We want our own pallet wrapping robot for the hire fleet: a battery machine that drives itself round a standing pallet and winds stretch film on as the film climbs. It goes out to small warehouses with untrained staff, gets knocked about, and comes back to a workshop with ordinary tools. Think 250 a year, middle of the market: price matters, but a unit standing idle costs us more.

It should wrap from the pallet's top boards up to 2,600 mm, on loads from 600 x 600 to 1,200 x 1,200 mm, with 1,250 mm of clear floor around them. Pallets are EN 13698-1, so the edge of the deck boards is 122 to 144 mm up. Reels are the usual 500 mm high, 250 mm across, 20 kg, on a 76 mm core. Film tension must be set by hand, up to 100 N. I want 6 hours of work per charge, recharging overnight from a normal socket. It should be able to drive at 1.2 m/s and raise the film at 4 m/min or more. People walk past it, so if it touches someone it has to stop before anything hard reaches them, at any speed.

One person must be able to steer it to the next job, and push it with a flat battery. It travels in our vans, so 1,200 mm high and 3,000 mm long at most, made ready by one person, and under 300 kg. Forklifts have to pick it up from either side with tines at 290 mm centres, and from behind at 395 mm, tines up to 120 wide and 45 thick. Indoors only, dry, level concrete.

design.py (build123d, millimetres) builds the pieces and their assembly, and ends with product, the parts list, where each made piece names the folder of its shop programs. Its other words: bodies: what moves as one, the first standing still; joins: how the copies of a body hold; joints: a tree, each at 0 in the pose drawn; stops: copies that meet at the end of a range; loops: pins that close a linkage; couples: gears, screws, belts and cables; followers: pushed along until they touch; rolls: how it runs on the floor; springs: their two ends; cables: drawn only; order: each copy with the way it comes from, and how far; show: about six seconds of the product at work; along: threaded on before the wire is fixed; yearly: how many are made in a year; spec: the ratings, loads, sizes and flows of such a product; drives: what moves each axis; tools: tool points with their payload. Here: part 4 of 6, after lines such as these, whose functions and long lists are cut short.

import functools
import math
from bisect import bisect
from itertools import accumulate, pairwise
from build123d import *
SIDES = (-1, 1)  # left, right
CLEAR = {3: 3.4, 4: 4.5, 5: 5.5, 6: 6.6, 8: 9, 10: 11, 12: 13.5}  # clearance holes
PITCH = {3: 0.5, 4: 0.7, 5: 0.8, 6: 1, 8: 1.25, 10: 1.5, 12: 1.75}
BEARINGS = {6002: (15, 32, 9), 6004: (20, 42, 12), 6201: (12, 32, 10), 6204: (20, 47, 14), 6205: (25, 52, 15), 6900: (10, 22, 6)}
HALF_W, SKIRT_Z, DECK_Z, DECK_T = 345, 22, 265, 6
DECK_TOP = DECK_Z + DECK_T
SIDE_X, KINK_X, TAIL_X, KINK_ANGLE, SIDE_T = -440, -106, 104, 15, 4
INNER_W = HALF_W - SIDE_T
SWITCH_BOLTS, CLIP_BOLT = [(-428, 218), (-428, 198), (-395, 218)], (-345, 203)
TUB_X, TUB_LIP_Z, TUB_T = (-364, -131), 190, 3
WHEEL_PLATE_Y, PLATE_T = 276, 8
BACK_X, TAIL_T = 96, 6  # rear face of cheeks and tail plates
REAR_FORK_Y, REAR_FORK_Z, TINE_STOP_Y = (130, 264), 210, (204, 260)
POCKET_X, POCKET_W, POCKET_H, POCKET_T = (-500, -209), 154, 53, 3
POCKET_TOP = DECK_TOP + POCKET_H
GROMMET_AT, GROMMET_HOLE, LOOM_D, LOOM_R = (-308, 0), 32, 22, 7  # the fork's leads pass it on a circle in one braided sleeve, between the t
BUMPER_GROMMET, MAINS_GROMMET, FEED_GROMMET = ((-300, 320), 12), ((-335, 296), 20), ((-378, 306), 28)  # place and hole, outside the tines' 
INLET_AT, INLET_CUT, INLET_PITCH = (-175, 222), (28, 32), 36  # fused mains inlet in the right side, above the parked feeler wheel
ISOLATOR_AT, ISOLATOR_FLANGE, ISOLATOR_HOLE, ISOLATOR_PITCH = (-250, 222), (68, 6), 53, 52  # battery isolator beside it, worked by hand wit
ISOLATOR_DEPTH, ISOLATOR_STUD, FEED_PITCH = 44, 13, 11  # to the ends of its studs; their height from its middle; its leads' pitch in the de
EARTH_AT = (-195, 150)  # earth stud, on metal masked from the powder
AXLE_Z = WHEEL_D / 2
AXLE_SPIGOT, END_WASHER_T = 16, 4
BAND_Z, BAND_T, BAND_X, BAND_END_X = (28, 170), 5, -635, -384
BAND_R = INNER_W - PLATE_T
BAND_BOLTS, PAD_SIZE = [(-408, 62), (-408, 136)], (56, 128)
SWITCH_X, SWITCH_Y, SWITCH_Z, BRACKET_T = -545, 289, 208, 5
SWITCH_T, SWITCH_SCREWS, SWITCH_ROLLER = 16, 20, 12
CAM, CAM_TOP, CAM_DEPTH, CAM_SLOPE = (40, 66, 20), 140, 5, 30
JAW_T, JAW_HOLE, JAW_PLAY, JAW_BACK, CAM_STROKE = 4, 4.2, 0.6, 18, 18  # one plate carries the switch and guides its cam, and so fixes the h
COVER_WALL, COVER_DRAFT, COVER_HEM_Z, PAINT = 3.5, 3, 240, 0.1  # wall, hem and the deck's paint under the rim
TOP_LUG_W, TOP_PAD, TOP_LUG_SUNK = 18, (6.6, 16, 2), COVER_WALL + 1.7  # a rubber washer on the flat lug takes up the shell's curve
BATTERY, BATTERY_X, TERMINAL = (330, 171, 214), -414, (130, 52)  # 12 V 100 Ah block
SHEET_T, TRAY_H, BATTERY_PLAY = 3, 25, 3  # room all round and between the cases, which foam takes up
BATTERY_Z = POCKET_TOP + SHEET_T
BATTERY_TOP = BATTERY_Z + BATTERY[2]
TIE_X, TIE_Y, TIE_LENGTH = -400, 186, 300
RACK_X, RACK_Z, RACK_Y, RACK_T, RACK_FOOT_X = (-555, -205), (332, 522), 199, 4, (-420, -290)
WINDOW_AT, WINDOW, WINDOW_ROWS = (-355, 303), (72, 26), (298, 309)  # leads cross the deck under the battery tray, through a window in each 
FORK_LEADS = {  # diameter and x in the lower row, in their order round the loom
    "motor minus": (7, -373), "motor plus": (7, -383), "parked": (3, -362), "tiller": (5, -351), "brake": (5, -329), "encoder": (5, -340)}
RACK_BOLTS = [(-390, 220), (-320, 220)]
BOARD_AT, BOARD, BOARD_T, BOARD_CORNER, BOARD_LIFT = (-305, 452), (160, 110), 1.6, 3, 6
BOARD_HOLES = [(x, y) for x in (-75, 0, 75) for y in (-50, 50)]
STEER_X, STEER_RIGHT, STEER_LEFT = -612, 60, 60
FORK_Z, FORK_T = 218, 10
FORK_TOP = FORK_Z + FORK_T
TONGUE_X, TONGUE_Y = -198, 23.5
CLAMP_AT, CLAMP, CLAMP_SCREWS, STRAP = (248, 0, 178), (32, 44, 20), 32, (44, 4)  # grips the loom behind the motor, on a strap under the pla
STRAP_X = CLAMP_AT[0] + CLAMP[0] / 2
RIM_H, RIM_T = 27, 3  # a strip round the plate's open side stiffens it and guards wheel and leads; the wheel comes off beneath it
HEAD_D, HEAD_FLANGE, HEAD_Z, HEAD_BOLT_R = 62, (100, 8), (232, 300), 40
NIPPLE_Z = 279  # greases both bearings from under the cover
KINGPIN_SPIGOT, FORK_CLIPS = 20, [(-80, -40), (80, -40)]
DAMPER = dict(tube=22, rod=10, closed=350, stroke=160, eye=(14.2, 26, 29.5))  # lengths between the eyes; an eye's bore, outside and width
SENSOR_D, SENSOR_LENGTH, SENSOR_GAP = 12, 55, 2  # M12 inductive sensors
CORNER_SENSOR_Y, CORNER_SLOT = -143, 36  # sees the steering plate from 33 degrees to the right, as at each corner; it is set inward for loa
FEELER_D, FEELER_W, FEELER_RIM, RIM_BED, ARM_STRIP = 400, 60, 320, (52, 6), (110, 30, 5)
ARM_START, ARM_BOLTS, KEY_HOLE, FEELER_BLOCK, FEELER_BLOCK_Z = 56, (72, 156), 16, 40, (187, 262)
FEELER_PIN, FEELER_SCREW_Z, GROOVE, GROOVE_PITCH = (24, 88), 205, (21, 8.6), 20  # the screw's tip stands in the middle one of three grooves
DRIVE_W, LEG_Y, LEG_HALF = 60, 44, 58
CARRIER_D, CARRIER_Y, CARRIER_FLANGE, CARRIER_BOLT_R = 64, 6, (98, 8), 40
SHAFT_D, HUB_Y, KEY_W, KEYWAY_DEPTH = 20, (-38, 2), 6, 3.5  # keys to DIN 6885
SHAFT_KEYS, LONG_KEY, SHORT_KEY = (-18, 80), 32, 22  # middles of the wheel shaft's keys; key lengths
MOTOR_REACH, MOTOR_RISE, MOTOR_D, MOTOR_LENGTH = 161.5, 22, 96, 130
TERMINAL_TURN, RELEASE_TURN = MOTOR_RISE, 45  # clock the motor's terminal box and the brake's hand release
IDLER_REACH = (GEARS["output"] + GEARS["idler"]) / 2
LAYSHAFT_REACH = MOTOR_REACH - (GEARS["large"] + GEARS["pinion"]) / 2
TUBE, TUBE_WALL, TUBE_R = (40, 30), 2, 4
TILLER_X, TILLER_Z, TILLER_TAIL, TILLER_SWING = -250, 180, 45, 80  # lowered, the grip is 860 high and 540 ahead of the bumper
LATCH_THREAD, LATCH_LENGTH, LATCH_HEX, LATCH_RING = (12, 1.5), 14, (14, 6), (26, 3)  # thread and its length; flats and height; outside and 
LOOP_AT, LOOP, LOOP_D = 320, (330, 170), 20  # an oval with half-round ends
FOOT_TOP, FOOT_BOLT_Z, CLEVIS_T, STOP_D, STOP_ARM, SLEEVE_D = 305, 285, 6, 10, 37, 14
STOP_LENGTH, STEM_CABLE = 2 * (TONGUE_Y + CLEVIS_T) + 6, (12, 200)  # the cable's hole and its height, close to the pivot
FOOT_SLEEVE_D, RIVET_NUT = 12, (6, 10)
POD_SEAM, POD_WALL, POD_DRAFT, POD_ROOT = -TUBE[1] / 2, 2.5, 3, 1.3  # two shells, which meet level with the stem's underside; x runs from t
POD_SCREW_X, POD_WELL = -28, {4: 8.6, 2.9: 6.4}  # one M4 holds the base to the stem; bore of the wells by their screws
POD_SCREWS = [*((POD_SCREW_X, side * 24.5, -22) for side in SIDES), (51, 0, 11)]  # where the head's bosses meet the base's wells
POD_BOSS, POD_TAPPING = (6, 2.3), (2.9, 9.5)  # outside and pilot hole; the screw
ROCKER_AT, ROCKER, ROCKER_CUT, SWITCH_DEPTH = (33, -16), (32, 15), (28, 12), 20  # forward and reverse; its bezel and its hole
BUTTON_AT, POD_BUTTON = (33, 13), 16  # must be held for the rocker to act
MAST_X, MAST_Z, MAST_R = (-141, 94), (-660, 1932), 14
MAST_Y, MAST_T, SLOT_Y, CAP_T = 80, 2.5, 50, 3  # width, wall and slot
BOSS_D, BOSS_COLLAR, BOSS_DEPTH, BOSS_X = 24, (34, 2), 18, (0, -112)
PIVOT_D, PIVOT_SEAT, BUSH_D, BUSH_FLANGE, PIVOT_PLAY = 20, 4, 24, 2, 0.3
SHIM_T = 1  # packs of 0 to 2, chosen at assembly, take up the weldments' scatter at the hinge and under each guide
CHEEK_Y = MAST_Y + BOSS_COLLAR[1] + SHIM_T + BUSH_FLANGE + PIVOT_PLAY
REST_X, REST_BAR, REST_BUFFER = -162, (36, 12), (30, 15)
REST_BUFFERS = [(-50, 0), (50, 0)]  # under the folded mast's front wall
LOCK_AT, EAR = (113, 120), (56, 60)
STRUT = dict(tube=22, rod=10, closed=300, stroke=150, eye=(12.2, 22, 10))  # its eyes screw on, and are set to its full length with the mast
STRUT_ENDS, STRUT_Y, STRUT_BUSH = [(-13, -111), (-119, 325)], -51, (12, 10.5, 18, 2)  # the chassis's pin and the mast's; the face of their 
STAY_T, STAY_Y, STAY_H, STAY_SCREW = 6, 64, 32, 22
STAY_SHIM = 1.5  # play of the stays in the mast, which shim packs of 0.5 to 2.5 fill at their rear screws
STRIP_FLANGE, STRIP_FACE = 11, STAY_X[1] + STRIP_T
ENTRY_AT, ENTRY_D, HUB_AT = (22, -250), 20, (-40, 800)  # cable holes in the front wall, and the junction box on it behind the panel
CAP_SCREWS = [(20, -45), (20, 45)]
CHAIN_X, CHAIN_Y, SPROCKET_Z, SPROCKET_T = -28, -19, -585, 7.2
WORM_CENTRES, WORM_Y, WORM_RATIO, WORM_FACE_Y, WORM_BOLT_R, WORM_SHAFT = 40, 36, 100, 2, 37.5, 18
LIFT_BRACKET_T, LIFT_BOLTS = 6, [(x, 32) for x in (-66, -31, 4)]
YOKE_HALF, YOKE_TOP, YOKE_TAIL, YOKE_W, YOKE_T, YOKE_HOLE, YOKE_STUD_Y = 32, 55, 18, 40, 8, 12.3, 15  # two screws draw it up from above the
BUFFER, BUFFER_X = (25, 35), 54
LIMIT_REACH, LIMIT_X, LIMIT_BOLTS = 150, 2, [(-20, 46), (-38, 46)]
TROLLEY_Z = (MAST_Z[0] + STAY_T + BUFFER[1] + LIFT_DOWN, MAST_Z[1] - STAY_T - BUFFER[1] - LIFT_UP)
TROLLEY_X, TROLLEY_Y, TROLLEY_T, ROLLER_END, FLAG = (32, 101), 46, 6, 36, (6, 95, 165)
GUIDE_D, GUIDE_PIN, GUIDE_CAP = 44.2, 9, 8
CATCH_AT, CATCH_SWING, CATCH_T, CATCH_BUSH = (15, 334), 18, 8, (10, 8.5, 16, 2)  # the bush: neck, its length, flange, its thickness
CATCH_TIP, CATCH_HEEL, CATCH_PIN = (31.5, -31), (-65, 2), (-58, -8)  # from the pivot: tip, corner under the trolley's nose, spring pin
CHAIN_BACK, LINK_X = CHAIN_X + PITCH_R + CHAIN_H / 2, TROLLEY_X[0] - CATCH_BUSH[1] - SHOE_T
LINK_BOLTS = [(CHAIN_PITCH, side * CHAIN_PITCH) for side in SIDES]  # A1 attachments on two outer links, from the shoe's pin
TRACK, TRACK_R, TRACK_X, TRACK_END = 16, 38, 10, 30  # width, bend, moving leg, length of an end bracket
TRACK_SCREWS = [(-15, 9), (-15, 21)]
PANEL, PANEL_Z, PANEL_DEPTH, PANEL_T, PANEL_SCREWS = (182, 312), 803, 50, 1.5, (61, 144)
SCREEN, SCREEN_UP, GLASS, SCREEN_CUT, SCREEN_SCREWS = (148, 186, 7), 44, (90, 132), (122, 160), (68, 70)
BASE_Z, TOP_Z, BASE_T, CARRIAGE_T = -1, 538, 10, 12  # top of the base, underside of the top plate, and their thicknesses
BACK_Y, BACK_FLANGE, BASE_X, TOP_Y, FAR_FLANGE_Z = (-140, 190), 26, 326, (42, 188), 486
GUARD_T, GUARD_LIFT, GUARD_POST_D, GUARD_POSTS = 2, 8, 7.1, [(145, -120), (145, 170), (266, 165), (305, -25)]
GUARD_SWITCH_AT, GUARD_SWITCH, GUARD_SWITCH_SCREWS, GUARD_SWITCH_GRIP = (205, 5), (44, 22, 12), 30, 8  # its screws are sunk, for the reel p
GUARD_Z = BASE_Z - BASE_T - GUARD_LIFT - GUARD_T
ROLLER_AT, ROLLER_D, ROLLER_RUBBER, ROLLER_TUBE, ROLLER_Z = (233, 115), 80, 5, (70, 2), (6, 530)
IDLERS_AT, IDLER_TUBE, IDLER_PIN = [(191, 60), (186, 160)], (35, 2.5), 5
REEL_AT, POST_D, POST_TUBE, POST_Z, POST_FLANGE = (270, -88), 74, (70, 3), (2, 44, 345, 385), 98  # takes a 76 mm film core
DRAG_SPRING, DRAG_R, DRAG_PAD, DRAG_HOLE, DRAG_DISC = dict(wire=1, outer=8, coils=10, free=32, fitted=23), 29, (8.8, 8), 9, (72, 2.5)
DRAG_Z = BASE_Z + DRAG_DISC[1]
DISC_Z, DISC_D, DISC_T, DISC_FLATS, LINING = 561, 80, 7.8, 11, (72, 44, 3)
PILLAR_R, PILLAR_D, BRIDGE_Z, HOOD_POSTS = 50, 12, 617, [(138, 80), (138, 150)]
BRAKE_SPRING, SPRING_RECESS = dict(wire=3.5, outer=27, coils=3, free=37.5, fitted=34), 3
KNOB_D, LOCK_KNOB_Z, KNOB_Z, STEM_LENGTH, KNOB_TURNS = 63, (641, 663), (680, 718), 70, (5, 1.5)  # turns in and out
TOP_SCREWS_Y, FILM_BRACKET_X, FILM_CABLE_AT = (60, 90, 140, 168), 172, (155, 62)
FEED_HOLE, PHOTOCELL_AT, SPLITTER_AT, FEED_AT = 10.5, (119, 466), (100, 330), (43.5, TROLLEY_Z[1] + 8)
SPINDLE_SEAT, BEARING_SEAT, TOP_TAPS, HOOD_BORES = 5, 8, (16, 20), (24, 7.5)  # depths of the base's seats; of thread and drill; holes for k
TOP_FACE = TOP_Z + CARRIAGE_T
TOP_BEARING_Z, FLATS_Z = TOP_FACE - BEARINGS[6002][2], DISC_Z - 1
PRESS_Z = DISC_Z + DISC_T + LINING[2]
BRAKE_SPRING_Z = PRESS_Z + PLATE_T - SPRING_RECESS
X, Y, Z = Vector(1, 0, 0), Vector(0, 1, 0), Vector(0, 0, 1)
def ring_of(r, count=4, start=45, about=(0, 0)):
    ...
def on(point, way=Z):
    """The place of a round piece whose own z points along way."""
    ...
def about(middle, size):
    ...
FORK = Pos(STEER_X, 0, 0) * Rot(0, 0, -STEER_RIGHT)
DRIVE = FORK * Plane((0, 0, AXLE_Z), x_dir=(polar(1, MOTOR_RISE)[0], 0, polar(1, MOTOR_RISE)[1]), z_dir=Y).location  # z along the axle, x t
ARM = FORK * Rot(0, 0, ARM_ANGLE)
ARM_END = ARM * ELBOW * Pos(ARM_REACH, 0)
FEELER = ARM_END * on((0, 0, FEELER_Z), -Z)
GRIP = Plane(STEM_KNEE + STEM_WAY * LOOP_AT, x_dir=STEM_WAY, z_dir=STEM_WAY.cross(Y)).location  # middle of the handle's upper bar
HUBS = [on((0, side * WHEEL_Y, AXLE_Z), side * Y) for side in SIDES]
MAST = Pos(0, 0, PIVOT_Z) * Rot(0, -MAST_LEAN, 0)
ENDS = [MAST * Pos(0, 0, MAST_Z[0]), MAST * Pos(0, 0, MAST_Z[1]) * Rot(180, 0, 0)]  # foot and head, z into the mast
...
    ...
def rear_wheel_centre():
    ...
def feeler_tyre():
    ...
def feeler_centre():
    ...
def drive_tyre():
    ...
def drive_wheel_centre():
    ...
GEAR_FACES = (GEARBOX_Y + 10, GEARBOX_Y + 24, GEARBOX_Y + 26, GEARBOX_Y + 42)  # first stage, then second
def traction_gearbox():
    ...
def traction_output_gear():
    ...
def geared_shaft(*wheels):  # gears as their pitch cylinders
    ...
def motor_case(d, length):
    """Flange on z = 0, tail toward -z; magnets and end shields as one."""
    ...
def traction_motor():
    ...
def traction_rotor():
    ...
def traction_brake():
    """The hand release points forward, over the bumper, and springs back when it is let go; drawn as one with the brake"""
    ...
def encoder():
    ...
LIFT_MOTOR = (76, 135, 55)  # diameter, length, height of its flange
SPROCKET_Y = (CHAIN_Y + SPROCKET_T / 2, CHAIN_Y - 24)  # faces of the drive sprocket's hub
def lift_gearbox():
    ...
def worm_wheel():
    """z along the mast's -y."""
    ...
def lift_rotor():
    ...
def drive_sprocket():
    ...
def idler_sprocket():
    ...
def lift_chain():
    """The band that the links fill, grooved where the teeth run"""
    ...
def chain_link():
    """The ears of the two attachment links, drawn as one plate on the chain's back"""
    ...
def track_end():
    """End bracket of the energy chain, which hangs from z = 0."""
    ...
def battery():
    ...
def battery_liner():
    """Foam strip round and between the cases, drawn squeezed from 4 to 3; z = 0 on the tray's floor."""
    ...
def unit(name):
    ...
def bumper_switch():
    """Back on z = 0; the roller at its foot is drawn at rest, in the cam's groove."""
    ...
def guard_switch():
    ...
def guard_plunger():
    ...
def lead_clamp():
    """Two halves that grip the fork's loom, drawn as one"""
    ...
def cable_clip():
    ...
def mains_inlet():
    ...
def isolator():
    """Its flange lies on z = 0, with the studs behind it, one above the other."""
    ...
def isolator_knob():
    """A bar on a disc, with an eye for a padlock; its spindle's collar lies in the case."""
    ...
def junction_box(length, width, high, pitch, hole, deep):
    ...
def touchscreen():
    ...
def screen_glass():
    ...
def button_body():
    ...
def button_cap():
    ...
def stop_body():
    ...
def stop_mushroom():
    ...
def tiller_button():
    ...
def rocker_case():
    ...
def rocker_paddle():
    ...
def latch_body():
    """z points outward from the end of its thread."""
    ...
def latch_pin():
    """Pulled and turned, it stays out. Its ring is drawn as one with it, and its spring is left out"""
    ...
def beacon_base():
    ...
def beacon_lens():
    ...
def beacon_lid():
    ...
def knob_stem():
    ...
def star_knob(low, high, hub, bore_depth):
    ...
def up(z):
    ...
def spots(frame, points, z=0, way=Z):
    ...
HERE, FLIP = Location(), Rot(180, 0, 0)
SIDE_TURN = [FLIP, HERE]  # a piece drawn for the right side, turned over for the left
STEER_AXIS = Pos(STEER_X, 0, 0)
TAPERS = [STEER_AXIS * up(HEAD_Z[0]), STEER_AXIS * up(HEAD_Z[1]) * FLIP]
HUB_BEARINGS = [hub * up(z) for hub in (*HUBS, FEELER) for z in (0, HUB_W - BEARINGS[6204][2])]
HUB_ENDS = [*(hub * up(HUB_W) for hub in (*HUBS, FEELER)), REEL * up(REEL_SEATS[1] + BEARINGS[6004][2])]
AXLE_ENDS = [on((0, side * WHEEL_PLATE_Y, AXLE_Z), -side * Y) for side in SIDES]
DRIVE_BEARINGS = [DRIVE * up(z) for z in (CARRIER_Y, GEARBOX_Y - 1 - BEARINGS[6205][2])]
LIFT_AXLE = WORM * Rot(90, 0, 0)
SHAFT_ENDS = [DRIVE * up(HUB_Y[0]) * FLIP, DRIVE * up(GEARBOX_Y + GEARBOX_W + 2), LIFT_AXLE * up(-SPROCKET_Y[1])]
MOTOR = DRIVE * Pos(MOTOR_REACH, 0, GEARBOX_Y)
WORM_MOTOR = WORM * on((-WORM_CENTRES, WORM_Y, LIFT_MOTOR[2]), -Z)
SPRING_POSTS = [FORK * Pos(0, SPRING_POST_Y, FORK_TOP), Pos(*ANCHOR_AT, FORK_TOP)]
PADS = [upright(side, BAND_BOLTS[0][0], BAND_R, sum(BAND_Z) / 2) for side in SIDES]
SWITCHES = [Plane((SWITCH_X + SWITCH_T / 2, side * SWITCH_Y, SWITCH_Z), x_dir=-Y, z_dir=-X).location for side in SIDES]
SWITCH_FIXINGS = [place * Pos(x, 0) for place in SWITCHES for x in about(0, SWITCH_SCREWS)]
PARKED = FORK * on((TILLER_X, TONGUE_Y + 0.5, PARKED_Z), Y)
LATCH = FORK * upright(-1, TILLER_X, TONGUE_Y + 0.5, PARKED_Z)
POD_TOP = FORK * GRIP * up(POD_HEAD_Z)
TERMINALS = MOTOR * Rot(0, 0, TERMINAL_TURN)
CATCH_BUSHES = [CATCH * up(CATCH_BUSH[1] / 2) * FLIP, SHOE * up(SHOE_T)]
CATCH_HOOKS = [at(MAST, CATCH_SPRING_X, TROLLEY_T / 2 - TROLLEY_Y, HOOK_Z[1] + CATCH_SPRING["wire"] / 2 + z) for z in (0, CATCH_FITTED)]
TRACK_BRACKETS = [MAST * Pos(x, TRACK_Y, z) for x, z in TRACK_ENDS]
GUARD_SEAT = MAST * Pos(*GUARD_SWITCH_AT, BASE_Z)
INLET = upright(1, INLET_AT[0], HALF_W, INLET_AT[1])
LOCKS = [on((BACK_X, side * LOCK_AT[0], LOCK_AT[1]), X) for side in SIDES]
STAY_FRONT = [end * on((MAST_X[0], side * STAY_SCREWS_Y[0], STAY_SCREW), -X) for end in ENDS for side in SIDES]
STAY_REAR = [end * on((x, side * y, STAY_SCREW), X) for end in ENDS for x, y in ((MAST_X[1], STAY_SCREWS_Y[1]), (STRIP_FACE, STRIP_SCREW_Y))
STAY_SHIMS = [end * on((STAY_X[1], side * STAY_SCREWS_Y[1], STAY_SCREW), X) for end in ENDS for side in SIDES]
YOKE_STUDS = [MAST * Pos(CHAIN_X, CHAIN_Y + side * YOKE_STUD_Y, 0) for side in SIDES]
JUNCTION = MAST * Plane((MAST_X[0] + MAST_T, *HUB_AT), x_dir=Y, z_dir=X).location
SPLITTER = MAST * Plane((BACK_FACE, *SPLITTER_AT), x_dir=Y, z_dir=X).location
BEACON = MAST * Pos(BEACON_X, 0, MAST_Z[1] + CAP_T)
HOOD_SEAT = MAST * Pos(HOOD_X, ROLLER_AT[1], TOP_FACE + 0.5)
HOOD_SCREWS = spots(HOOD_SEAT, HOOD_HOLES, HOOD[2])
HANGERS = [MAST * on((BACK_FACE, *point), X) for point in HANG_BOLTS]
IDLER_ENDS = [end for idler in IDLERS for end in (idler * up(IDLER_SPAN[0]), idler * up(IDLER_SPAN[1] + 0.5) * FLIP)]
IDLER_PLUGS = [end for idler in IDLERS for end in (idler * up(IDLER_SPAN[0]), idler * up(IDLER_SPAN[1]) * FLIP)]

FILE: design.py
PILLAR_SCREWS = [*spots(ROLLER, PILLARS, TOP_Z, -Z), *spots(MAST, HOOD_POSTS, TOP_Z, -Z), *spots(MAST, IDLERS_AT, TOP_FACE), *spots(MAST, IDLERS_AT, BASE_Z - BASE_T, -Z)]

ROLLER_BEARINGS = [ROLLER * up(z) for z in (BASE_Z - BEARING_SEAT, TOP_BEARING_Z)]
SENSORS = [  # place of the face, z toward the lead; how far back the bracket lies, and its thickness
    (Pos(STEER_X, CORNER_SENSOR_Y, FORK_TOP + SENSOR_GAP), DECK_Z - FORK_TOP - SENSOR_GAP, DECK_T),
    *((end * on((x := TROLLEY_X[0] - FLAG[0] - SENSOR_GAP, TROLLEY_T / 2 - TROLLEY_Y, LIMIT_REACH), -X), x - LIMIT_X - SHEET_T, SHEET_T) for end in ENDS),
    (MAST * on((x := ROLLER_AT[0] - DISC_D / 2 - 2, ROLLER_AT[1], DISC_Z + DISC_T / 2), -X), x - FILM_BRACKET_X - 2, 2),
    (MAST * on((PHOTOCELL_AT[0], BACK_Y[1] + 12, PHOTOCELL_AT[1]), -Y), 12, SHEET_T)]
UNIT_SCREWS = [place for name in UNIT_AT for place in spots(UNIT_AT[name], unit_holes(name), 3)]
FEELER_CLAMP = ARM_END * on((0, 0, FEELER_SCREW_Z), X)
LOOM = dict(zip(FORK_LEADS, ring_of(LOOM_R, len(FORK_LEADS), 120)))


if __name__ == "__main__":
    wheel_plate, tail_plate, cheek, lug, pad, clamp, bracket = make_wheel_plate(), make_tail_plate(), make_cheek(), make_cover_lug(), make_band_pad(), make_band_clamp(), make_switch_bracket()
    peg, sleeve, post, axle, hub_spacer, hub_washer, end_washer = make_stop_peg(), make_stop_sleeve(), make_spring_post(), make_stub_axle(), make_hub_spacer(), make_hub_washer(), make_end_washer()
    clevis, stop_bar, handle, boss, ear, panel_post = make_clevis_cheek(), make_tiller_stop(), make_handle(), make_mast_boss(), make_lock_ear(), make_panel_post()
    guide_pin, guide_roller, guide_cap, probe = make_guide_pin(), make_guide_roller(), make_guide_cap(), sensor()
    tine_stop, cam, catch_bush, drag_spring = make_tine_stop(), make_bumper_cam(), make_catch_bush(), make_drag_spring()
    anchor, damper_post, jaw, top_lug, strut_bush = make_spring_anchor(), make_damper_post(), make_cam_jaw(), make_top_lug(), make_strut_bush()
    assembly = Compound(children=[
        # chassis
        up(DECK_Z) * make_deck(),  # Deck-1
        HERE * make_left_side(),  # Left side-1
        HERE * make_right_side(),  # Right side-1
        HERE * make_tub(),  # Tub-1
        *[Pos(TUB_X[0] + TUB_T / 2, y, 0) * tine_stop for y in (-sum(TINE_STOP_Y), 0)],  # Tine stop
        Pos(POCKET_X[0], 0, DECK_TOP) * make_front_pocket(),  # Front fork pocket-1
        Pos(POCKET_X[1], 0, DECK_TOP) * make_rear_pocket(),  # Rear fork pocket-1
        *[Pos(0, side * (WHEEL_PLATE_Y + PLATE_T / 2), 0) * wheel_plate for side in SIDES],  # Wheel plate
        *[Pos(BACK_X - TAIL_T / 2, 0, 0) * Rot(0, 0, 90 - 90 * side) * tail_plate for side in SIDES],  # Tail plate
        *[Pos(0, side * (CHEEK_Y + PLATE_T / 2), 0) * cheek for side in SIDES],  # Hinge cheek
        REST * make_rest_bar(),  # Rest bar-1
        Pos(0, STRUT_Y, 0) * make_strut_anchor(),  # Strut anchor-1
        *[place * buffer(*REST_BUFFER, 8, 8) for place in spots(REST, REST_BUFFERS)],  # Rest buffer
        *[place * up(-TAIL_T) * FLIP * nut(12, 19, 10) for place in LOCKS],  # Weld nut
        *[place * up(-COVER_WALL) * lug for place in COVER_SCREWS],  # Cover lug
        *[place * up(-TOP_LUG_SUNK) * top_lug for place in TOP_SCREWS],  # Top lug
        *[place * up(-TOP_LUG_SUNK) * ring(*TOP_PAD) for place in TOP_SCREWS],  # Cover pad
        *[place * pad for place in PADS],  # Band pad
        *[place * anchor for place in (SPRING_POSTS[1], DAMPER_POSTS[1] * up(-FORK_T) * FLIP)],  # Spring anchor
        *[place * peg for place in STOP_PEGS],  # Stop peg
        *[place * sleeve for place in STOP_PEGS],  # Stop sleeve
        Pos(BATTERY_X, 0, POCKET_TOP) * make_battery_tray(),  # Battery tray-1
        # rear wheels and feeler hub
        *[hub * axle for hub in HUBS],  # Stub axle
        *[place * ring(*THICK_WASHER[10]) for place in AXLE_ENDS],  # Axle washer
        *[place * up(THICK_WASHER[10][2]) * hex_bolt(10, 25) for place in AXLE_ENDS],  # Axle screw, thread lock
        *[hub * rear_tyre() for hub in HUBS],  # Rear tyre
        *[hub * rear_wheel_centre() for hub in HUBS],  # Rear wheel centre
        *[place * inner_ring(6204) for place in HUB_BEARINGS],  # Hub bearing inner ring
        *[place * outer_ring(6204) for place in HUB_BEARINGS],  # Hub bearing outer ring
        *[hub * up(BEARINGS[6204][2]) * hub_spacer for hub in (*HUBS, FEELER)],  # Hub spacer
        *[place * hub_washer for place in HUB_ENDS],  # Hub washer
        *[place * up(END_WASHER_T) * hex_bolt(10, 20) for place in HUB_ENDS],  # Hub screw, thread lock
        # steering
        STEER_AXIS * make_steering_head(),  # Steering head-1
        *[place * cap_screw(6, 16) for place in spots(STEER_AXIS, ring_of(HEAD_BOLT_R), DECK_Z - HEAD_FLANGE[1], -Z)],  # Head screw, thread lock
        *[place * taper_cone() for place in TAPERS],  # Steering bearing cone
        *[place * taper_cup() for place in TAPERS],  # Steering bearing cup
        FORK * up(FORK_TOP) * lip_seal(),  # Steering seal-1
        STEER_AXIS * up(HEAD_Z[1] + 2) * dust_cap(),  # Dust cap-1
        STEER_AXIS * on((-HEAD_D / 2, 0, NIPPLE_Z), -X) * grease_nipple(),  # Grease nipple-1
        FORK * make_kingpin(),  # Kingpin-1
        FORK * up(HEAD_Z[1]) * bearing_nut(),  # Kingpin nut-1
        FORK * up(FORK_Z) * make_steering_plate(),  # Steering plate-1
        FORK * up(FORK_TOP - RIM_H) * make_steering_rim(),  # Steering rim-1
        FORK * Pos(0, LEG_Y, AXLE_Z) * make_fork_leg(),  # Fork leg-1
        FORK * make_clamp_strap(),  # Clamp strap-1
        FORK * Pos(*CLAMP_AT) * lead_clamp(),  # Lead clamp-1
        *[FORK * on((STRAP_X + STRAP[1], y, CLAMP_AT[2]), X) * button_screw(4, 30) for y in about(CLAMP_AT[1], CLAMP_SCREWS)],  # Clamp screw
        FORK * Pos(0, -TONGUE_Y - CLEVIS_T / 2, 0) * clevis,  # Latch cheek-1
        FORK * Pos(0, TONGUE_Y + CLEVIS_T / 2, 0) * clevis,  # Clevis cheek-1
        LATCH * latch_body(),  # Tiller latch-1
        LATCH * latch_pin(),  # Tiller latch pin-1
        LATCH * up(CLEVIS_T - 0.5) * nut(LATCH_THREAD[0], high=6),  # Latch nut-1
        *[FORK * on((x, 0, z), Y) * stop_bar for x, z in TILLER_STOPS],  # Tiller stop
        FORK * up(FORK_Z) * FLIP * ring(*THICK_WASHER[12]),  # Kingpin washer-1
        FORK * up(FORK_Z - THICK_WASHER[12][2]) * FLIP * hex_bolt(12, 30),  # Kingpin screw, thread lock-1
        *[place * post for place in SPRING_POSTS],  # Spring post
        *[place * up(-FORK_T) * FLIP * washer(8) for place in (*SPRING_POSTS, *DAMPER_POSTS)],  # Post washer
        *[place * up(-FORK_T - WASHER[8][2]) * FLIP * hex_bolt(8, 20) for place in (*SPRING_POSTS, *DAMPER_POSTS)],  # Post screw, thread lock
        on(SPRING_START, SPRING_LINE) * make_steering_spring(),  # Steering spring-1
        *[place * damper_post for place in DAMPER_POSTS],  # Damper post
        DAMPER_CASE * ram_case(DAMPER),  # Steering damper-1
        DAMPER_ROD * ram_rod(DAMPER),  # Steering damper rod-1
        ARM * up(FORK_TOP + TUBE[1] / 2) * make_feeler_arm(),  # Feeler arm-1
        ARM_END * make_feeler_block(),  # Feeler block-1
        ARM * up(FORK_TOP + TUBE_WALL) * make_arm_strip(),  # Arm strip-1
        *[ARM * Pos(s, 0, FORK_TOP + TUBE_WALL + ARM_STRIP[2]) * cap_screw(8, 16) for s in ARM_BOLTS],  # Arm screw, thread lock
        FEELER * make_feeler_pin(),  # Feeler pin-1
        FEELER_CLAMP * up(GROOVE[0] / 2 + 20) * hex_bolt(8, 20),  # Feeler clamp screw-1
        FEELER_CLAMP * up(FEELER_BLOCK / 2) * nut(8),  # Feeler lock nut-1
        FEELER * feeler_tyre(),  # Feeler tyre-1
        FEELER * feeler_centre(),  # Feeler wheel centre-1
        # traction
        DRIVE * make_bearing_carrier(),  # Bearing carrier-1
        *[place * inner_ring(6205) for place in DRIVE_BEARINGS],  # Drive bearing inner ring
        *[place * outer_ring(6205) for place in DRIVE_BEARINGS],  # Drive bearing outer ring
        DRIVE * up(CARRIER_Y + BEARINGS[6205][2]) * make_shaft_spacer(),  # Shaft spacer-1
        DRIVE * make_wheel_shaft(),  # Wheel shaft-1
        *[DRIVE * Pos(0, SHAFT_D / 2 - KEYWAY_DEPTH, middle) * parallel_key(LONG_KEY) for middle in SHAFT_KEYS],  # Long key
        LIFT_AXLE * Pos(0, WORM_SHAFT / 2 - KEYWAY_DEPTH, -sum(SPROCKET_Y) / 2) * parallel_key(SHORT_KEY),  # Short key-1
        *[place * end_washer for place in SHAFT_ENDS],  # End washer
        *[place * up(END_WASHER_T) * hex_bolt(8, 20) for place in SHAFT_ENDS],  # End screw, thread lock
        *[place * cap_screw(8, 30) for place in spots(DRIVE, ring_of(CARRIER_BOLT_R + 2), LEG_Y - CARRIER_FLANGE[1], -Z)],  # Carrier screw, thread lock
        DRIVE * drive_tyre(),  # Drive tyre-1
        DRIVE * drive_wheel_centre(),  # Drive wheel centre-1
        DRIVE * traction_gearbox(),  # Traction gearbox-1
        DRIVE * traction_output_gear(),  # Traction output gear-1
        DRIVE * Pos(IDLER_REACH, 0) * geared_shaft(("idler", *GEAR_FACES[2:])),  # Traction idler gear-1
        DRIVE * Pos(LAYSHAFT_REACH, 0) * geared_shaft(("large", *GEAR_FACES[:2]), ("small", *GEAR_FACES[1::2])),  # Traction layshaft-1
        TERMINALS * traction_motor(),  # Traction motor stator-1
        MOTOR * traction_rotor(),  # Traction motor rotor-1
        MOTOR * up(-MOTOR_LENGTH) * Rot(0, 0, RELEASE_TURN) * traction_brake(),  # Traction brake-1
        MOTOR * up(-MOTOR_LENGTH - 34) * encoder(),  # Traction encoder-1
        # tiller
        FORK * make_tiller_stem(),  # Tiller stem-1
        FORK * make_tiller_foot(),  # Tiller foot-1
        *[FORK * GRIP * Pos(-LOOP[1] / 2, 0) * turn * handle for turn in SIDE_TURN],  # Handle
        FORK * GRIP * make_pod_head(),  # Pod head-1
        FORK * GRIP * make_pod_base(),  # Pod base-1
        *[FORK * GRIP * on((x, y, z - POD_WALL), -Z) * tapping_screw(*POD_TAPPING) for x, y, z in POD_SCREWS],  # Shell screw
        POD_TOP * Pos(*ROCKER_AT) * rocker_case(),  # Tiller rocker-1
        POD_TOP * Pos(*ROCKER_AT) * rocker_paddle(),  # Tiller rocker paddle-1
        POD_TOP * Pos(*BUTTON_AT) * tiller_button(),  # Tiller button-1
        FORK * GRIP * Pos(POD_SCREW_X, 0, -TUBE[1] / 2) * ring(4, *RIVET_NUT),  # Rivet nut-1
        FORK * GRIP * on((POD_SCREW_X, 0, POD_SEAM - POD_WALL), -Z) * button_screw(4, 12),  # Pod screw-1
        FORK * on((TILLER_X + TUBE[1] / 2, 0, STEM_CABLE[1]), -X) * grommet(STEM_CABLE[0], TUBE_WALL, [(0, 0, 5)]),  # Tiller grommet-1
        FORK * on((TILLER_X, -TUBE[0] / 2, FOOT_BOLT_Z), Y) * make_foot_sleeve(),  # Foot sleeve-1
        FORK * on((TILLER_X, -TUBE[0] / 2 - SHEET_T, FOOT_BOLT_Z), -Y) * button_screw(8, 60),  # Foot bolt-1
        FORK * on((TILLER_X, TUBE[0] / 2 + SHEET_T, FOOT_BOLT_Z), Y) * nut(8, collar=True),  # Foot nut-1
        FORK * on((TILLER_X, -TONGUE_Y, TILLER_Z), Y) * make_tiller_sleeve(),  # Tiller sleeve-1
        FORK * on((TILLER_X, TONGUE_Y + CLEVIS_T, TILLER_Z), Y) * hex_bolt(10, 75),  # Tiller bolt-1
        FORK * on((TILLER_X, -TONGUE_Y - CLEVIS_T, TILLER_Z), -Y) * nut(10, collar=True),  # Tiller nut-1
        # bumper
        HERE * make_bumper_band(),  # Bumper band-1
        *[Rot(0, 0, 90 - 90 * side) * Pos(side * SWITCH_X, BAND_R - BAND_T, CAM_TOP) * cam for side in SIDES],  # Bumper cam
        *[place * up(-BAND_T - SIDE_T) * clamp for place in PADS],  # Band clamp
        *[on((x, side * (BAND_R - BAND_T - SIDE_T), z), -side * Y) * hex_bolt(6, 16) for side in SIDES for x, z in BAND_BOLTS],  # Band screw, thread lock
        *[up(SWITCH_Z) * turn * bracket for turn in SIDE_TURN],  # Switch bracket
        *[on((x, side * HALF_W, z), side * Y) * button_screw(5, 10) for side in SIDES for x, z in (*SWITCH_BOLTS, CLIP_BOLT)],  # Side screw, thread lock
        *[place * cable_clip() for place in (*(upright(side, CLIP_BOLT[0], INNER_W, CLIP_BOLT[1]) * Rot(0, 180, 0) for side in SIDES), *(FORK * Pos(*point, FORK_Z) * FLIP for point in FORK_CLIPS))],  # Cable clip
        *[place * button_screw(5, 16) for place in spots(FORK, FORK_CLIPS, FORK_TOP)],  # Clip screw
        *[Pos(SWITCH_X + (SWITCH_T + JAW_T) / 2, 0, 0) * Rot(0, 0, 90 - 90 * side) * jaw for side in SIDES],  # Cam jaw
        *[place * bumper_switch() for place in SWITCHES],  # Bumper switch
        *[place * up(SWITCH_T) * cap_screw(4, 35) for place in SWITCH_FIXINGS],  # Switch screw
        *[place * up(-JAW_T - BRACKET_T) * FLIP * washer(4) for place in SWITCH_FIXINGS],  # Switch washer
        *[place * up(-JAW_T - BRACKET_T - WASHER[4][2]) * FLIP * nut(4, collar=True) for place in SWITCH_FIXINGS],  # Switch nut
        # batteries, electrics and cover
        Pos(BATTERY_X, 0, BATTERY_Z) * battery_liner(),  # Battery liner-1
        *[place * battery() for place in BATTERIES],  # Battery
        Pos(TIE_X, 0, BATTERY_TOP) * make_battery_clamp(),  # Battery clamp-1
        *[Pos(TIE_X, side * TIE_Y, DECK_Z + TIE_LENGTH) * round_part([(0, 0), (6, 0), (6, -TIE_LENGTH), (0, -TIE_LENGTH)]) for side in SIDES],  # Tie rod
        *[Pos(TIE_X, side * TIE_Y, BATTERY_TOP + SHEET_T) * nut(6, collar=True) for side in SIDES],  # Tie nut
        HERE * make_left_rack(),  # Left rack-1
        HERE * make_right_rack(),  # Right rack-1
        *[Pos(x, side * y, DECK_TOP + RACK_T) * hex_bolt(6, 10) for side in SIDES for x, y in RACK_BOLTS],  # Rack screw
        UNIT_AT["traction driver"] * unit("traction driver"),  # Traction driver-1
        UNIT_AT["lift driver"] * unit("lift driver"),  # Lift driver-1
        UNIT_AT["sounder"] * unit("sounder"),  # Sounder-1
        UNIT_AT["charger"] * unit("charger"),  # Charger-1
        UNIT_AT["contactor"] * unit("contactor"),  # Main contactor-1
        UNIT_AT["fuse"] * unit("fuse"),  # Main fuse-1
        UNIT_AT["branch fuses"] * unit("branch fuses"),  # Branch fuses-1
        *[place * cap_screw(4, 8) for place in UNIT_SCREWS],  # Unit screw
        *[place * tube(4.2, 0.6, BOARD_LIFT + RACK_T) for place in spots(BOARD_FACE, BOARD_HOLES, -BOARD_LIFT - RACK_T)],  # Board standoff
        BOARD_FACE * make_logic_board(),  # Logic board-1
        *[place * button_screw(3, 6) for place in spots(BOARD_FACE, BOARD_HOLES, BOARD_T)],  # Board screw
        ISOLATOR * isolator(),  # Battery isolator-1
        ISOLATOR * isolator_knob(),  # Battery isolator knob-1
        *[place * button_screw(5, 10) for place in spots(ISOLATOR, ISOLATOR_BOLTS, ISOLATOR_FLANGE[1])],  # Isolator screw, thread lock
        INLET * mains_inlet(),  # Mains inlet-1
        *[place * button_screw(3, 8) for place in spots(INLET, [(x, 0) for x in about(0, INLET_PITCH)], 3)],  # Inlet screw
        upright(1, EARTH_AT[0], HALF_W, EARTH_AT[1]) * button_screw(5, 16),  # Earth stud-1
        upright(1, EARTH_AT[0], INNER_W, EARTH_AT[1]) * FLIP * nut(5, collar=True),  # Earth nut-1
        Pos(*GROMMET_AT, DECK_Z) * grommet(GROMMET_HOLE, DECK_T, [(0, 0, LOOM_D)]),  # Harness grommet-1
        Pos(*MAINS_GROMMET[0], DECK_TOP) * FLIP * grommet(MAINS_GROMMET[1], DECK_T, [(0, 0, 8)]),  # Mains grommet-1
        Pos(*FEED_GROMMET[0], DECK_TOP) * FLIP * grommet(FEED_GROMMET[1], DECK_T, [(x, 0, 9) for x in about(0, FEED_PITCH)]),  # Feed grommet-1
        *[Pos(*point, DECK_TOP) * FLIP * grommet(BUMPER_GROMMET[1], DECK_T, [(0, 0, 5)]) for point in BUMPER_ENTRIES],  # Bumper grommet
        *[rack(side, *WINDOW_AT) * window_grommet() for side in SIDES],  # Window grommet
        *[place * probe for place in (*(place for place, _, _ in SENSORS[:4]), PARKED)],  # Proximity sensor
        SENSORS[4][0] * probe,  # Photocell-1
        *[place * nut(SENSOR_D, high=6) for place in (*(face * up(z) for face, back, thick in SENSORS for z in (back - 6, back + thick)), PARKED * up(CLEVIS_T - 0.5))],  # Sensor nut
        HERE * make_cover(),  # Cover-1
        *[place * washer(6) for place in (*COVER_SCREWS, *HOOD_SCREWS, *TOP_SCREWS)],  # Small washer
        *[place * up(WASHER[6][2]) * button_screw(6, 12) for place in (*COVER_SCREWS, *HOOD_SCREWS, *TOP_SCREWS)],  # Cover screw
        # mast
        MAST * make_left_mast_half(),  # Left mast half-1
        MAST * make_right_mast_half(),  # Right mast half-1
        MAST * up(sum(MAST_Z) / 2) * FLIP * make_guide_rail(),  # Guide rail-1
        MAST * up(sum(MAST_Z) / 2) * make_catch_rail(),  # Catch rail-1
        MAST * make_track_lug(),  # Track lug-1
        MAST * make_strut_lug(),  # Strut lug-1
        STRUT_CASE * ram_case(STRUT),  # Gas spring-1
        STRUT_ROD * ram_rod(STRUT),  # Gas spring rod-1
        *[place * strut_bush for place in STRUT_PINS],  # Strut bush
        *[place * up(STRUT_BUSH[1] + STRUT_BUSH[3]) * hex_bolt(8, 20) for place in STRUT_PINS],  # Strut screw, thread lock
        *[place * track_end() for place in TRACK_BRACKETS],  # Energy chain end
        *[place * on((x, TRACK / 2 - 3, z), -Y) * button_screw(4, 8) for place in TRACK_BRACKETS for x, z in TRACK_SCREWS],  # Track screw, thread lock
        *[MAST * on((x, side * MAST_Y, 0), side * Y) * boss for side in SIDES for x in BOSS_X],  # Mast boss
        *[Plane((BACK_X + PLATE_T / 2, side * MAST_Y, LOCK_AT[1]), x_dir=side * Y, z_dir=X).location * ear for side in SIDES],  # Lock ear
        *[place * up(PLATE_T) * hex_bolt(12, 30) for place in LOCKS],  # Lock screw

        *[pivot * up(CHEEK_Y - MAST_Y) * make_pivot_bush() for pivot in PIVOTS],  # Pivot bush
        *[pivot * up(BOSS_COLLAR[1] - PIVOT_SEAT) * make_pivot_sleeve() for pivot in PIVOTS],  # Pivot sleeve
        *[pivot * up(BOSS_COLLAR[1]) * ring(PIVOT_D, 28, SHIM_T) for pivot in PIVOTS],  # Pivot shim
        *[pivot * up(CHEEK_Y + PLATE_T + 0.5 - MAST_Y) * washer(12) for pivot in PIVOTS],  # Large washer
        *[pivot * up(CHEEK_Y + PLATE_T + 0.5 + WASHER[12][2] - MAST_Y) * hex_bolt(12, 30) for pivot in PIVOTS],  # Pivot screw, thread lock
        ENDS[0] * make_foot_stay(),  # Foot stay-1
        ENDS[1] * make_head_stay(),  # Head stay-1
        *[place * button_screw(6, 10) for place in STAY_FRONT],  # Front stay screw, thread lock
        *[place * ring(WASHER[5][0], 12, STAY_SHIM) for place in STAY_SHIMS],  # Stay shim
        *[place * button_screw(5, 10) for place in STAY_REAR],  # Rear stay screw, thread lock
        MAST * up(MAST_Z[1]) * make_mast_cap(),  # Mast cap-1
        *[place * button_screw(6, 10) for place in spots(ENDS[1], CAP_SCREWS, -CAP_T, -Z)],  # Cap screw
        MAST * Pos(STRIP_FACE, 0, 0) * Rot(0, 0, 90) * make_slot_cover(),  # Slot cover-1
        *[end * Pos(BUFFER_X, 0, STAY_T) * buffer(*BUFFER, 6, STAY_T) for end in ENDS],  # Lift buffer
        *[end * make_limit_bracket() for end in ENDS],  # Limit bracket
        *[end * Pos(x, -y, STAY_T + SHEET_T) * button_screw(5, 8) for end in ENDS for x, y in LIMIT_BOLTS],  # Limit screw, thread lock
        *[MAST * on((MAST_X[0], side * ENTRY_AT[0], ENTRY_AT[1]), X) * grommet(ENTRY_D, MAST_T, [(0, 0, 8)]) for side in SIDES],  # Mast grommet
        JUNCTION * junction_box(130, 32, 24, 110, 4, 12),  # Junction box-1
        *[place * button_screw(4, 12) for place in spots(JUNCTION, [(0, y) for y in about(0, 110)], -MAST_T, -Z)],  # Junction screw
        BEACON * beacon_base(),  # Beacon base-1
        BEACON * beacon_lens(),  # Beacon lens-1
        BEACON * beacon_lid(),  # Beacon lid-1
        BEACON * up(-CAP_T - STAY_T) * FLIP * nut(16, 22, 6),  # Beacon nut-1
        # lift
        ENDS[0] * make_lift_bracket(),  # Lift bracket-1
        *[place * hex_bolt(6, 12) for place in spots(ENDS[0], LIFT_BOLTS, 0, -Z)],  # Bracket screw, thread lock
        WORM * lift_gearbox(),  # Lift gearbox-1
        LIFT_AXLE * worm_wheel(),  # Lift worm wheel-1
        WORM_MOTOR * round_part(motor_case(*LIFT_MOTOR[:2])),  # Lift motor stator-1
        WORM_MOTOR * lift_rotor(),  # Lift motor rotor-1
        WORM_MOTOR * up(-LIFT_MOTOR[1]) * encoder(),  # Lift encoder-1
        *[place * button_screw(6, 16) for place in spots(LIFT_AXLE, ring_of(WORM_BOLT_R), LIFT_BRACKET_T - WORM_FACE_Y)],  # Gearbox screw, thread lock
        LIFT_AXLE * drive_sprocket(),  # Drive sprocket-1
        WORM * Pos(0, CHAIN_Y, 0) * lift_chain(),  # Lift chain-1
        TOP_WHEEL * make_idler_yoke(),  # Idler yoke-1
        TOP_WHEEL * Rot(90, 0, 0) * idler_sprocket(),  # Idler sprocket-1
        *[place * inner_ring(6201) for place in (*(guide * up(GUIDE_PIN) for guide in GUIDES), TOP_WHEEL * Rot(90, 0, 0) * up(-BEARINGS[6201][2] / 2))],  # Lift bearing inner ring
        *[place * outer_ring(6201) for place in (*(guide * up(GUIDE_PIN) for guide in GUIDES), TOP_WHEEL * Rot(90, 0, 0) * up(-BEARINGS[6201][2] / 2))],  # Lift bearing outer ring
        *[TOP_WHEEL * on((0, side * BEARINGS[6201][2] / 2, 0), side * Y) * make_idler_spacer() for side in SIDES],  # Idler spacer
        TOP_WHEEL * on((0, -YOKE_HALF - YOKE_T, 0), -Y) * hex_bolt(12, 100),  # Idler bolt-1
        TOP_WHEEL * on((0, YOKE_HALF + YOKE_T, 0), Y) * nut(12, collar=True),  # Idler nut-1
        *[place * up(MAST_Z[1] + CAP_T) * button_screw(8, 55) for place in YOKE_STUDS],  # Tension screw, thread lock
        *[place * up(MAST_Z[1] - STAY_T) * FLIP * nut(8, high=4) for place in YOKE_STUDS],  # Tension nut
        MAST * make_trolley(),  # Trolley-1
        *[MAST * up(z) * make_trolley_tie() for z in (TROLLEY_Z[0], TROLLEY_Z[1] - TROLLEY_T)],  # Trolley tie
        CATCH * up(CATCH_BUSH[1] / 2) * make_chain_anchor(),  # Chain anchor-1
        CATCH * make_catch_pawl(),  # Catch pawl-1
        CATCH * on((*CATCH_PIN, CATCH_T / 2), -Z) * neck_pin(),  # Catch spring pin-1
        on(CATCH_HOOKS[0], along(MAST, Z)) * make_catch_spring(),  # Catch spring-1
        *[place * catch_bush for place in CATCH_BUSHES],  # Catch bush
        *[place * up(CATCH_BUSH[1] + CATCH_BUSH[3]) * button_screw(6, 16) for place in CATCH_BUSHES],  # Catch screw, thread lock
        SHOE * make_chain_shoe(),  # Chain shoe-1
        SHOE * chain_link(),  # Chain attachment link-1
        *[place * cap_screw(4, 8) for place in spots(SHOE, LINK_BOLTS, CHAIN_BACK - LINK_X, -Z)],  # Link screw, thread lock
        *[guide * up(-SHIM_T) * ring(6.4, 24, SHIM_T) for guide in GUIDES],  # Guide shim
        *[guide * guide_pin for guide in GUIDES],  # Guide pin
        *[guide * up(GUIDE_PIN) * guide_roller for guide in GUIDES],  # Guide roller
        *[guide * up(GUIDE_PIN + BEARINGS[6201][2]) * guide_cap for guide in GUIDES],  # Guide cap
        *[guide * up(GUIDE_PIN + BEARINGS[6201][2] + 3) * button_screw(6, 30) for guide in GUIDES],  # Guide screw, thread lock
        # operator panel
        *[place * panel_post for place in spots(DESK, PANEL_POSTS, -PANEL_DEPTH)],  # Panel post
        DESK * FLIP * make_panel_bezel(),  # Panel bezel-1
        *[place * button_screw(4, 8) for place in spots(DESK, PANEL_POSTS)],  # Panel screw
        DESK * Pos(0, SCREEN_UP) * touchscreen(),  # Touchscreen-1
        DESK * Pos(0, SCREEN_UP) * screen_glass(),  # Touchscreen glass-1
        *[place * button_screw(3, 6) for place in spots(DESK * Pos(0, SCREEN_UP), SCREEN_POSTS, -PANEL_T, -Z)],  # Screen screw
        *[place * button_body() for place in spots(DESK, BUTTONS[:2])],  # Push button
        *[place * button_cap() for place in spots(DESK, BUTTONS[:2])],  # Push button cap
        DESK * Pos(*BUTTONS[2]) * button_body(),  # Power switch-1
        DESK * Pos(*BUTTONS[2]) * button_cap(),  # Power switch cap-1
        DESK * Pos(*BUTTONS[3]) * stop_body(),  # Emergency stop button-1
        DESK * Pos(*BUTTONS[3]) * stop_mushroom(),  # Emergency stop mushroom-1
        *[place * nut(22, 27, 6) for place in spots(DESK, BUTTONS, -PANEL_T, -Z)],  # Button nut
        # film carriage
        MAST * make_back_plate(),  # Back plate-1
        MAST * up(BASE_Z - BASE_T) * make_carriage_base(),  # Carriage base-1
        MAST * up(GUARD_Z) * make_guard_plate(),  # Guard plate-1
        *[place * ring(5, GUARD_POST_D, BASE_Z - GUARD_Z) for place in spots(MAST, GUARD_POSTS, GUARD_Z)],  # Guard post
        *[place * ring(*WIDE_WASHER) for place in spots(MAST, GUARD_POSTS, BASE_Z)],  # Guard washer
        *[place * button_screw(5, 10) for place in spots(MAST, GUARD_POSTS, BASE_Z + WIDE_WASHER[2])],  # Guard screw, thread lock
        GUARD_SEAT * guard_switch(),  # Guard switch-1
        GUARD_SEAT * guard_plunger(),  # Guard switch plunger-1
        *[place * button_screw(4, 16) for place in spots(MAST, GUARD_SWITCH_BOLTS, BASE_Z + GUARD_SWITCH_GRIP)],  # Guard switch screw
        MAST * up(TOP_Z) * make_top_plate(),  # Top plate-1
        *[place * ring(*SAFETY_WASHER) for place in HANGERS],  # Carriage washer
        *[place * up(SAFETY_WASHER[2]) * hex_bolt(6, 10) for place in HANGERS],  # Carriage screw
        *[MAST * on((TROLLEY_X[1], y, TOP_Z + CARRIAGE_T / 2 - 1), -X) * button_screw(6, 16) for y in TOP_SCREWS_Y],  # Top plate screw
        *[place * inner_ring(6002) for place in ROLLER_BEARINGS],  # Roller bearing inner ring
        *[place * outer_ring(6002) for place in ROLLER_BEARINGS],  # Roller bearing outer ring
        ROLLER * up(ROLLER_Z[0]) * make_roller_tube(),  # Brake roller tube-1
        ROLLER * up(ROLLER_Z[0]) * make_roller_rubber(),  # Brake roller rubber-1
        ROLLER * up(ROLLER_Z[0]) * FLIP * make_lower_roller_end(),  # Lower roller end-1
        ROLLER * up(ROLLER_Z[1]) * make_upper_roller_end(),  # Upper roller end-1
        ROLLER * up(TOP_FACE) * make_disc_spacer(),  # Disc spacer-1
        ROLLER * up(DISC_Z) * make_brake_disc(),  # Brake disc-1
        ROLLER * up(DISC_Z + DISC_T) * ring(LINING[1], LINING[0], LINING[2]),  # Brake lining-1
        ROLLER * up(PRESS_Z) * make_pressure_plate(),  # Pressure plate-1
        ROLLER * up(BRAKE_SPRING_Z) * make_brake_spring(),  # Brake spring-1
        ROLLER * up(BRAKE_SPRING_Z + BRAKE_SPRING["fitted"]) * make_spring_seat(),  # Spring seat-1
        *[place * make_brake_pillar() for place in spots(ROLLER, PILLARS, TOP_FACE)],  # Brake pillar
        *[place * make_hood_post() for place in spots(MAST, HOOD_POSTS, TOP_FACE)],  # Hood post
        *[place * button_screw(6, 20) for place in PILLAR_SCREWS],  # Pillar screw
        ROLLER * up(BRIDGE_Z) * make_brake_bridge(),  # Brake bridge-1
        ROLLER * up(BRIDGE_Z) * make_stem_nut(),  # Stem nut-1
        *[place * button_screw(6, 16) for place in spots(ROLLER, PILLARS, BRIDGE_Z + TAIL_T)],  # Bridge screw
        ROLLER * star_knob(*KNOB_Z, 22, 16),  # Brake knob-1
        ROLLER * knob_stem(),  # Brake knob stem-1
        ROLLER * star_knob(*LOCK_KNOB_Z, 22, 30),  # Lock knob-1
        HOOD_SEAT * make_hood(),  # Hood-1
        MAST * up(TOP_FACE) * make_film_sensor_bracket(),  # Film sensor bracket-1
        *[place * button_screw(4, 8) for place in spots(MAST, FILM_BOLTS, TOP_FACE + 2)],  # Film bracket screw
        IDLERS[0] * up(IDLER_SPAN[0] + 2) * make_idler_tube(),  # Idler roller tube-1
        IDLERS[1] * up(IDLER_SPAN[0] + 2) * make_idler_tube(),  # Exit roller tube-1
        *[place * make_idler_plug() for place in IDLER_PLUGS],  # Idler plug
        *[place * make_idler_pin() for place in IDLER_ENDS],  # Idler pin
        *[place * inner_ring(6900) for place in IDLER_PLUGS],  # Idler bearing inner ring
        *[place * outer_ring(6900) for place in IDLER_PLUGS],  # Idler bearing outer ring
        REEL * make_reel_spindle(),  # Reel spindle-1
        REEL * up(BASE_Z) * make_reel_spacer(),  # Reel spacer-1
        REEL * up(BASE_Z - BASE_T) * FLIP * button_screw(10, 25),  # Spindle screw, thread lock-1
        *[REEL * up(z) * inner_ring(6004) for z in REEL_SEATS],  # Reel bearing inner ring
        *[REEL * up(z) * outer_ring(6004) for z in REEL_SEATS],  # Reel bearing outer ring
        REEL * make_reel_foot(),  # Reel foot-1
        *[place * round_part([(0, 0), (DRAG_PAD[0], 0, 0.3), (*DRAG_PAD, 0.3), (0, DRAG_PAD[1])]) for place in spots(REEL, DRAG_PADS, DRAG_Z)],  # Drag pad
        *[place * drag_spring for place in spots(REEL, DRAG_PADS, DRAG_Z + DRAG_PAD[1])],  # Drag spring
        REEL * up(POST_Z[1]) * make_reel_tube(),  # Reel tube-1
        REEL * make_reel_cap(),  # Reel cap-1
        MAST * on((TROLLEY_X[1] + SHEET_T, *FEED_AT), -X) * grommet(FEED_HOLE, SHEET_T, [(0, 0, 5)], 1.2),  # Carriage grommet-1
        SPLITTER * junction_box(44, 24, 16, 30, CLEAR[3], 17),  # Sensor splitter-1
        *[place * cap_screw(3, 20) for place in spots(SPLITTER, [(0, y) for y in about(0, 30)], 16)],  # Splitter screw
    ])


# ---------------------------------------------------------------- bill of materials
GREY, BLACK, ZINC, RUBBER, DARK = "#a6aaa6 paint", "#1d1e21 paint", "zinc steel", "black rubber", "black plastic"
S235, TURNING, ACETAL, BRONZE = "mild steel S235", "free-cutting steel 11SMnPb30", "acetal (POM)", "phosphor bronze"
TRACTION = "suppressed DC motor 24 V 400 W 3000 rpm with helical gearbox 24:1, spring brake 4 N m with self-resetting hand release, and encoder"
STEER_DAMPER = "hydraulic damper 10/22, 1,000 N s/m both ways, stroke 160, 510 between eyes"
GAS_SPRING = "gas spring 10/22, 1,300 N, oil-damped, stroke 150, 450 between eyes"
MASTER_SWITCH = "battery isolator switch 24 V 150 A with padlock eye and stud covers"
LIFT = "suppressed DC motor 24 V 150 W 2200 rpm with self-locking worm gearbox 100:1 and encoder"
PLUNGER = "spring index plunger M12 x 1.5 with pull ring and rest position, pin 8, stroke 8"
DRIVE_SWITCH = "snap-in rocker switch 28 x 12, 24 V 6 A, sprung to off in the middle"
PIECES, COUNT = {}, {}


def made(names, material, finish):
    """names: a piece, or a piece and its count."""
    for name, count in ((n, 1) if isinstance(n, str) else n for n in names):
        PIECES[name], COUNT[name] = {"folder": name.lower().replace(" ", "_"), "material": material, "finish": finish}, count


def bought(name, count, what, finish=None, material=None, grams=None, **more):
    given = {"finish": finish, "material": material, "grams": grams}
    PIECES[name], COUNT[name] = {"bought": what, **{key: value for key, value in given.items() if value}, **more}, count


def thread(d, start, end, male=False, pitch=None):
    return {"male": male, "d": d, "pitch": pitch or PITCH[d], "from": start, "to": end}


def axial(d, low, high, male=False, pitch=None):
    return [thread(d, (0, 0, low), (0, 0, high), male, pitch)]


made(["Deck", "Left side", "Right side", "Tub", "Front fork pocket", "Rear fork pocket", ("Wheel plate", 2), ("Tail plate", 2), ("Hinge cheek", 2), "Rest bar", ("Cover lug", 2), ("Band pad", 2),
      ("Tine stop", 2), ("Spring anchor", 2), ("Stop peg", 2), "Battery tray", "Steering plate", "Fork leg", "Clamp strap", "Clevis cheek", ("Tiller stop", 2), "Feeler arm", "Feeler block", "Tiller stem", "Tiller foot", ("Handle", 2),
      "Left mast half", "Right mast half", "Guide rail", "Catch rail", "Track lug", ("Mast boss", 4), ("Lock ear", 2), ("Panel post", 4), "Mast cap", "Slot cover"], S235, GREY)
made([("Band clamp", 2), "Battery clamp", "Left rack", "Right rack", "Foot stay", "Head stay", "Lift bracket", ("Limit bracket", 2), "Idler yoke", "Pressure plate",
      "Film sensor bracket", ("End washer", 3), "Arm strip", "Catch pawl", "Chain shoe"], S235, ZINC)
made([("Switch bracket", 2), "Trolley", ("Trolley tie", 2), "Chain anchor", "Back plate", "Carriage base", "Guard plate", "Brake bridge", "Stem nut", "Brake roller tube", "Lower roller end", "Upper roller end"], S235, BLACK)
made([("Stub axle", 2), "Kingpin", "Wheel shaft"], "steel C45", ZINC)
made([("Hub spacer", 3), ("Hub washer", 4), "Steering head", ("Spring post", 2), "Feeler pin", "Bearing carrier", "Shaft spacer", ("Pivot sleeve", 2), ("Idler spacer", 2), ("Guide pin", 4),
      "Spring seat", ("Brake pillar", 2), ("Hood post", 2), ("Idler pin", 4), "Reel spindle", "Reel spacer", "Foot sleeve", "Disc spacer", ("Catch bush", 2)], TURNING, ZINC)
made(["Brake disc"], S235, "blackened steel")
made(["Tiller sleeve", ("Pivot bush", 2), ("Guide cap", 4)], BRONZE, "bronze")
made([("Guide roller", 4), ("Idler plug", 4), "Reel foot", "Reel cap"], ACETAL, DARK)
made([("Stop sleeve", 2), "Brake roller rubber"], "rubber NBR", RUBBER)
made(["Steering spring", "Brake spring", "Catch spring", ("Drag spring", 3)], "spring steel", "blackened steel")
made(["Cover"], "ABS", "#ea7a1a plastic")
made(["Hood"], "ABS", "#222325 plastic")
made(["Bumper band", ("Bumper cam", 2)], "PP", "#1d1e21 plastic")
made(["Pod head", "Pod base"], "ABS", "#b0b2ae plastic")
made(["Panel bezel"], "steel DC01", "#25378a paint")
made(["Top plate"], "aluminium 6061-T6", BLACK)
made(["Reel tube"], "aluminium 6063-T6", BLACK)
made(["Exit roller tube"], "aluminium 6063-T6", "#1d1e21 anodised")
made(["Idler roller tube"], "aluminium 6063-T6", "aluminium")
made(["Logic board"], "FR4", "green plastic")
made(["Strut anchor", "Strut lug", ("Top lug", 2)], S235, GREY)
made([("Cam jaw", 2)], S235, ZINC)
made([("Damper post", 2), ("Strut bush", 2)], TURNING, ZINC)
made(["Steering rim", "Latch cheek"], S235, GREY)
PIECES["Exit roller tube"]["folder"] = PIECES["Idler roller tube"]["folder"]
PIECES["Stem nut"]["threads"] = axial(12, 0, LOCK_KNOB_Z[0] - BRIDGE_Z)
PIECES["Deck"]["threads"] = [thread(6, (TIE_X, side * TIE_Y, 0), (TIE_X, side * TIE_Y, DECK_T)) for side in SIDES]
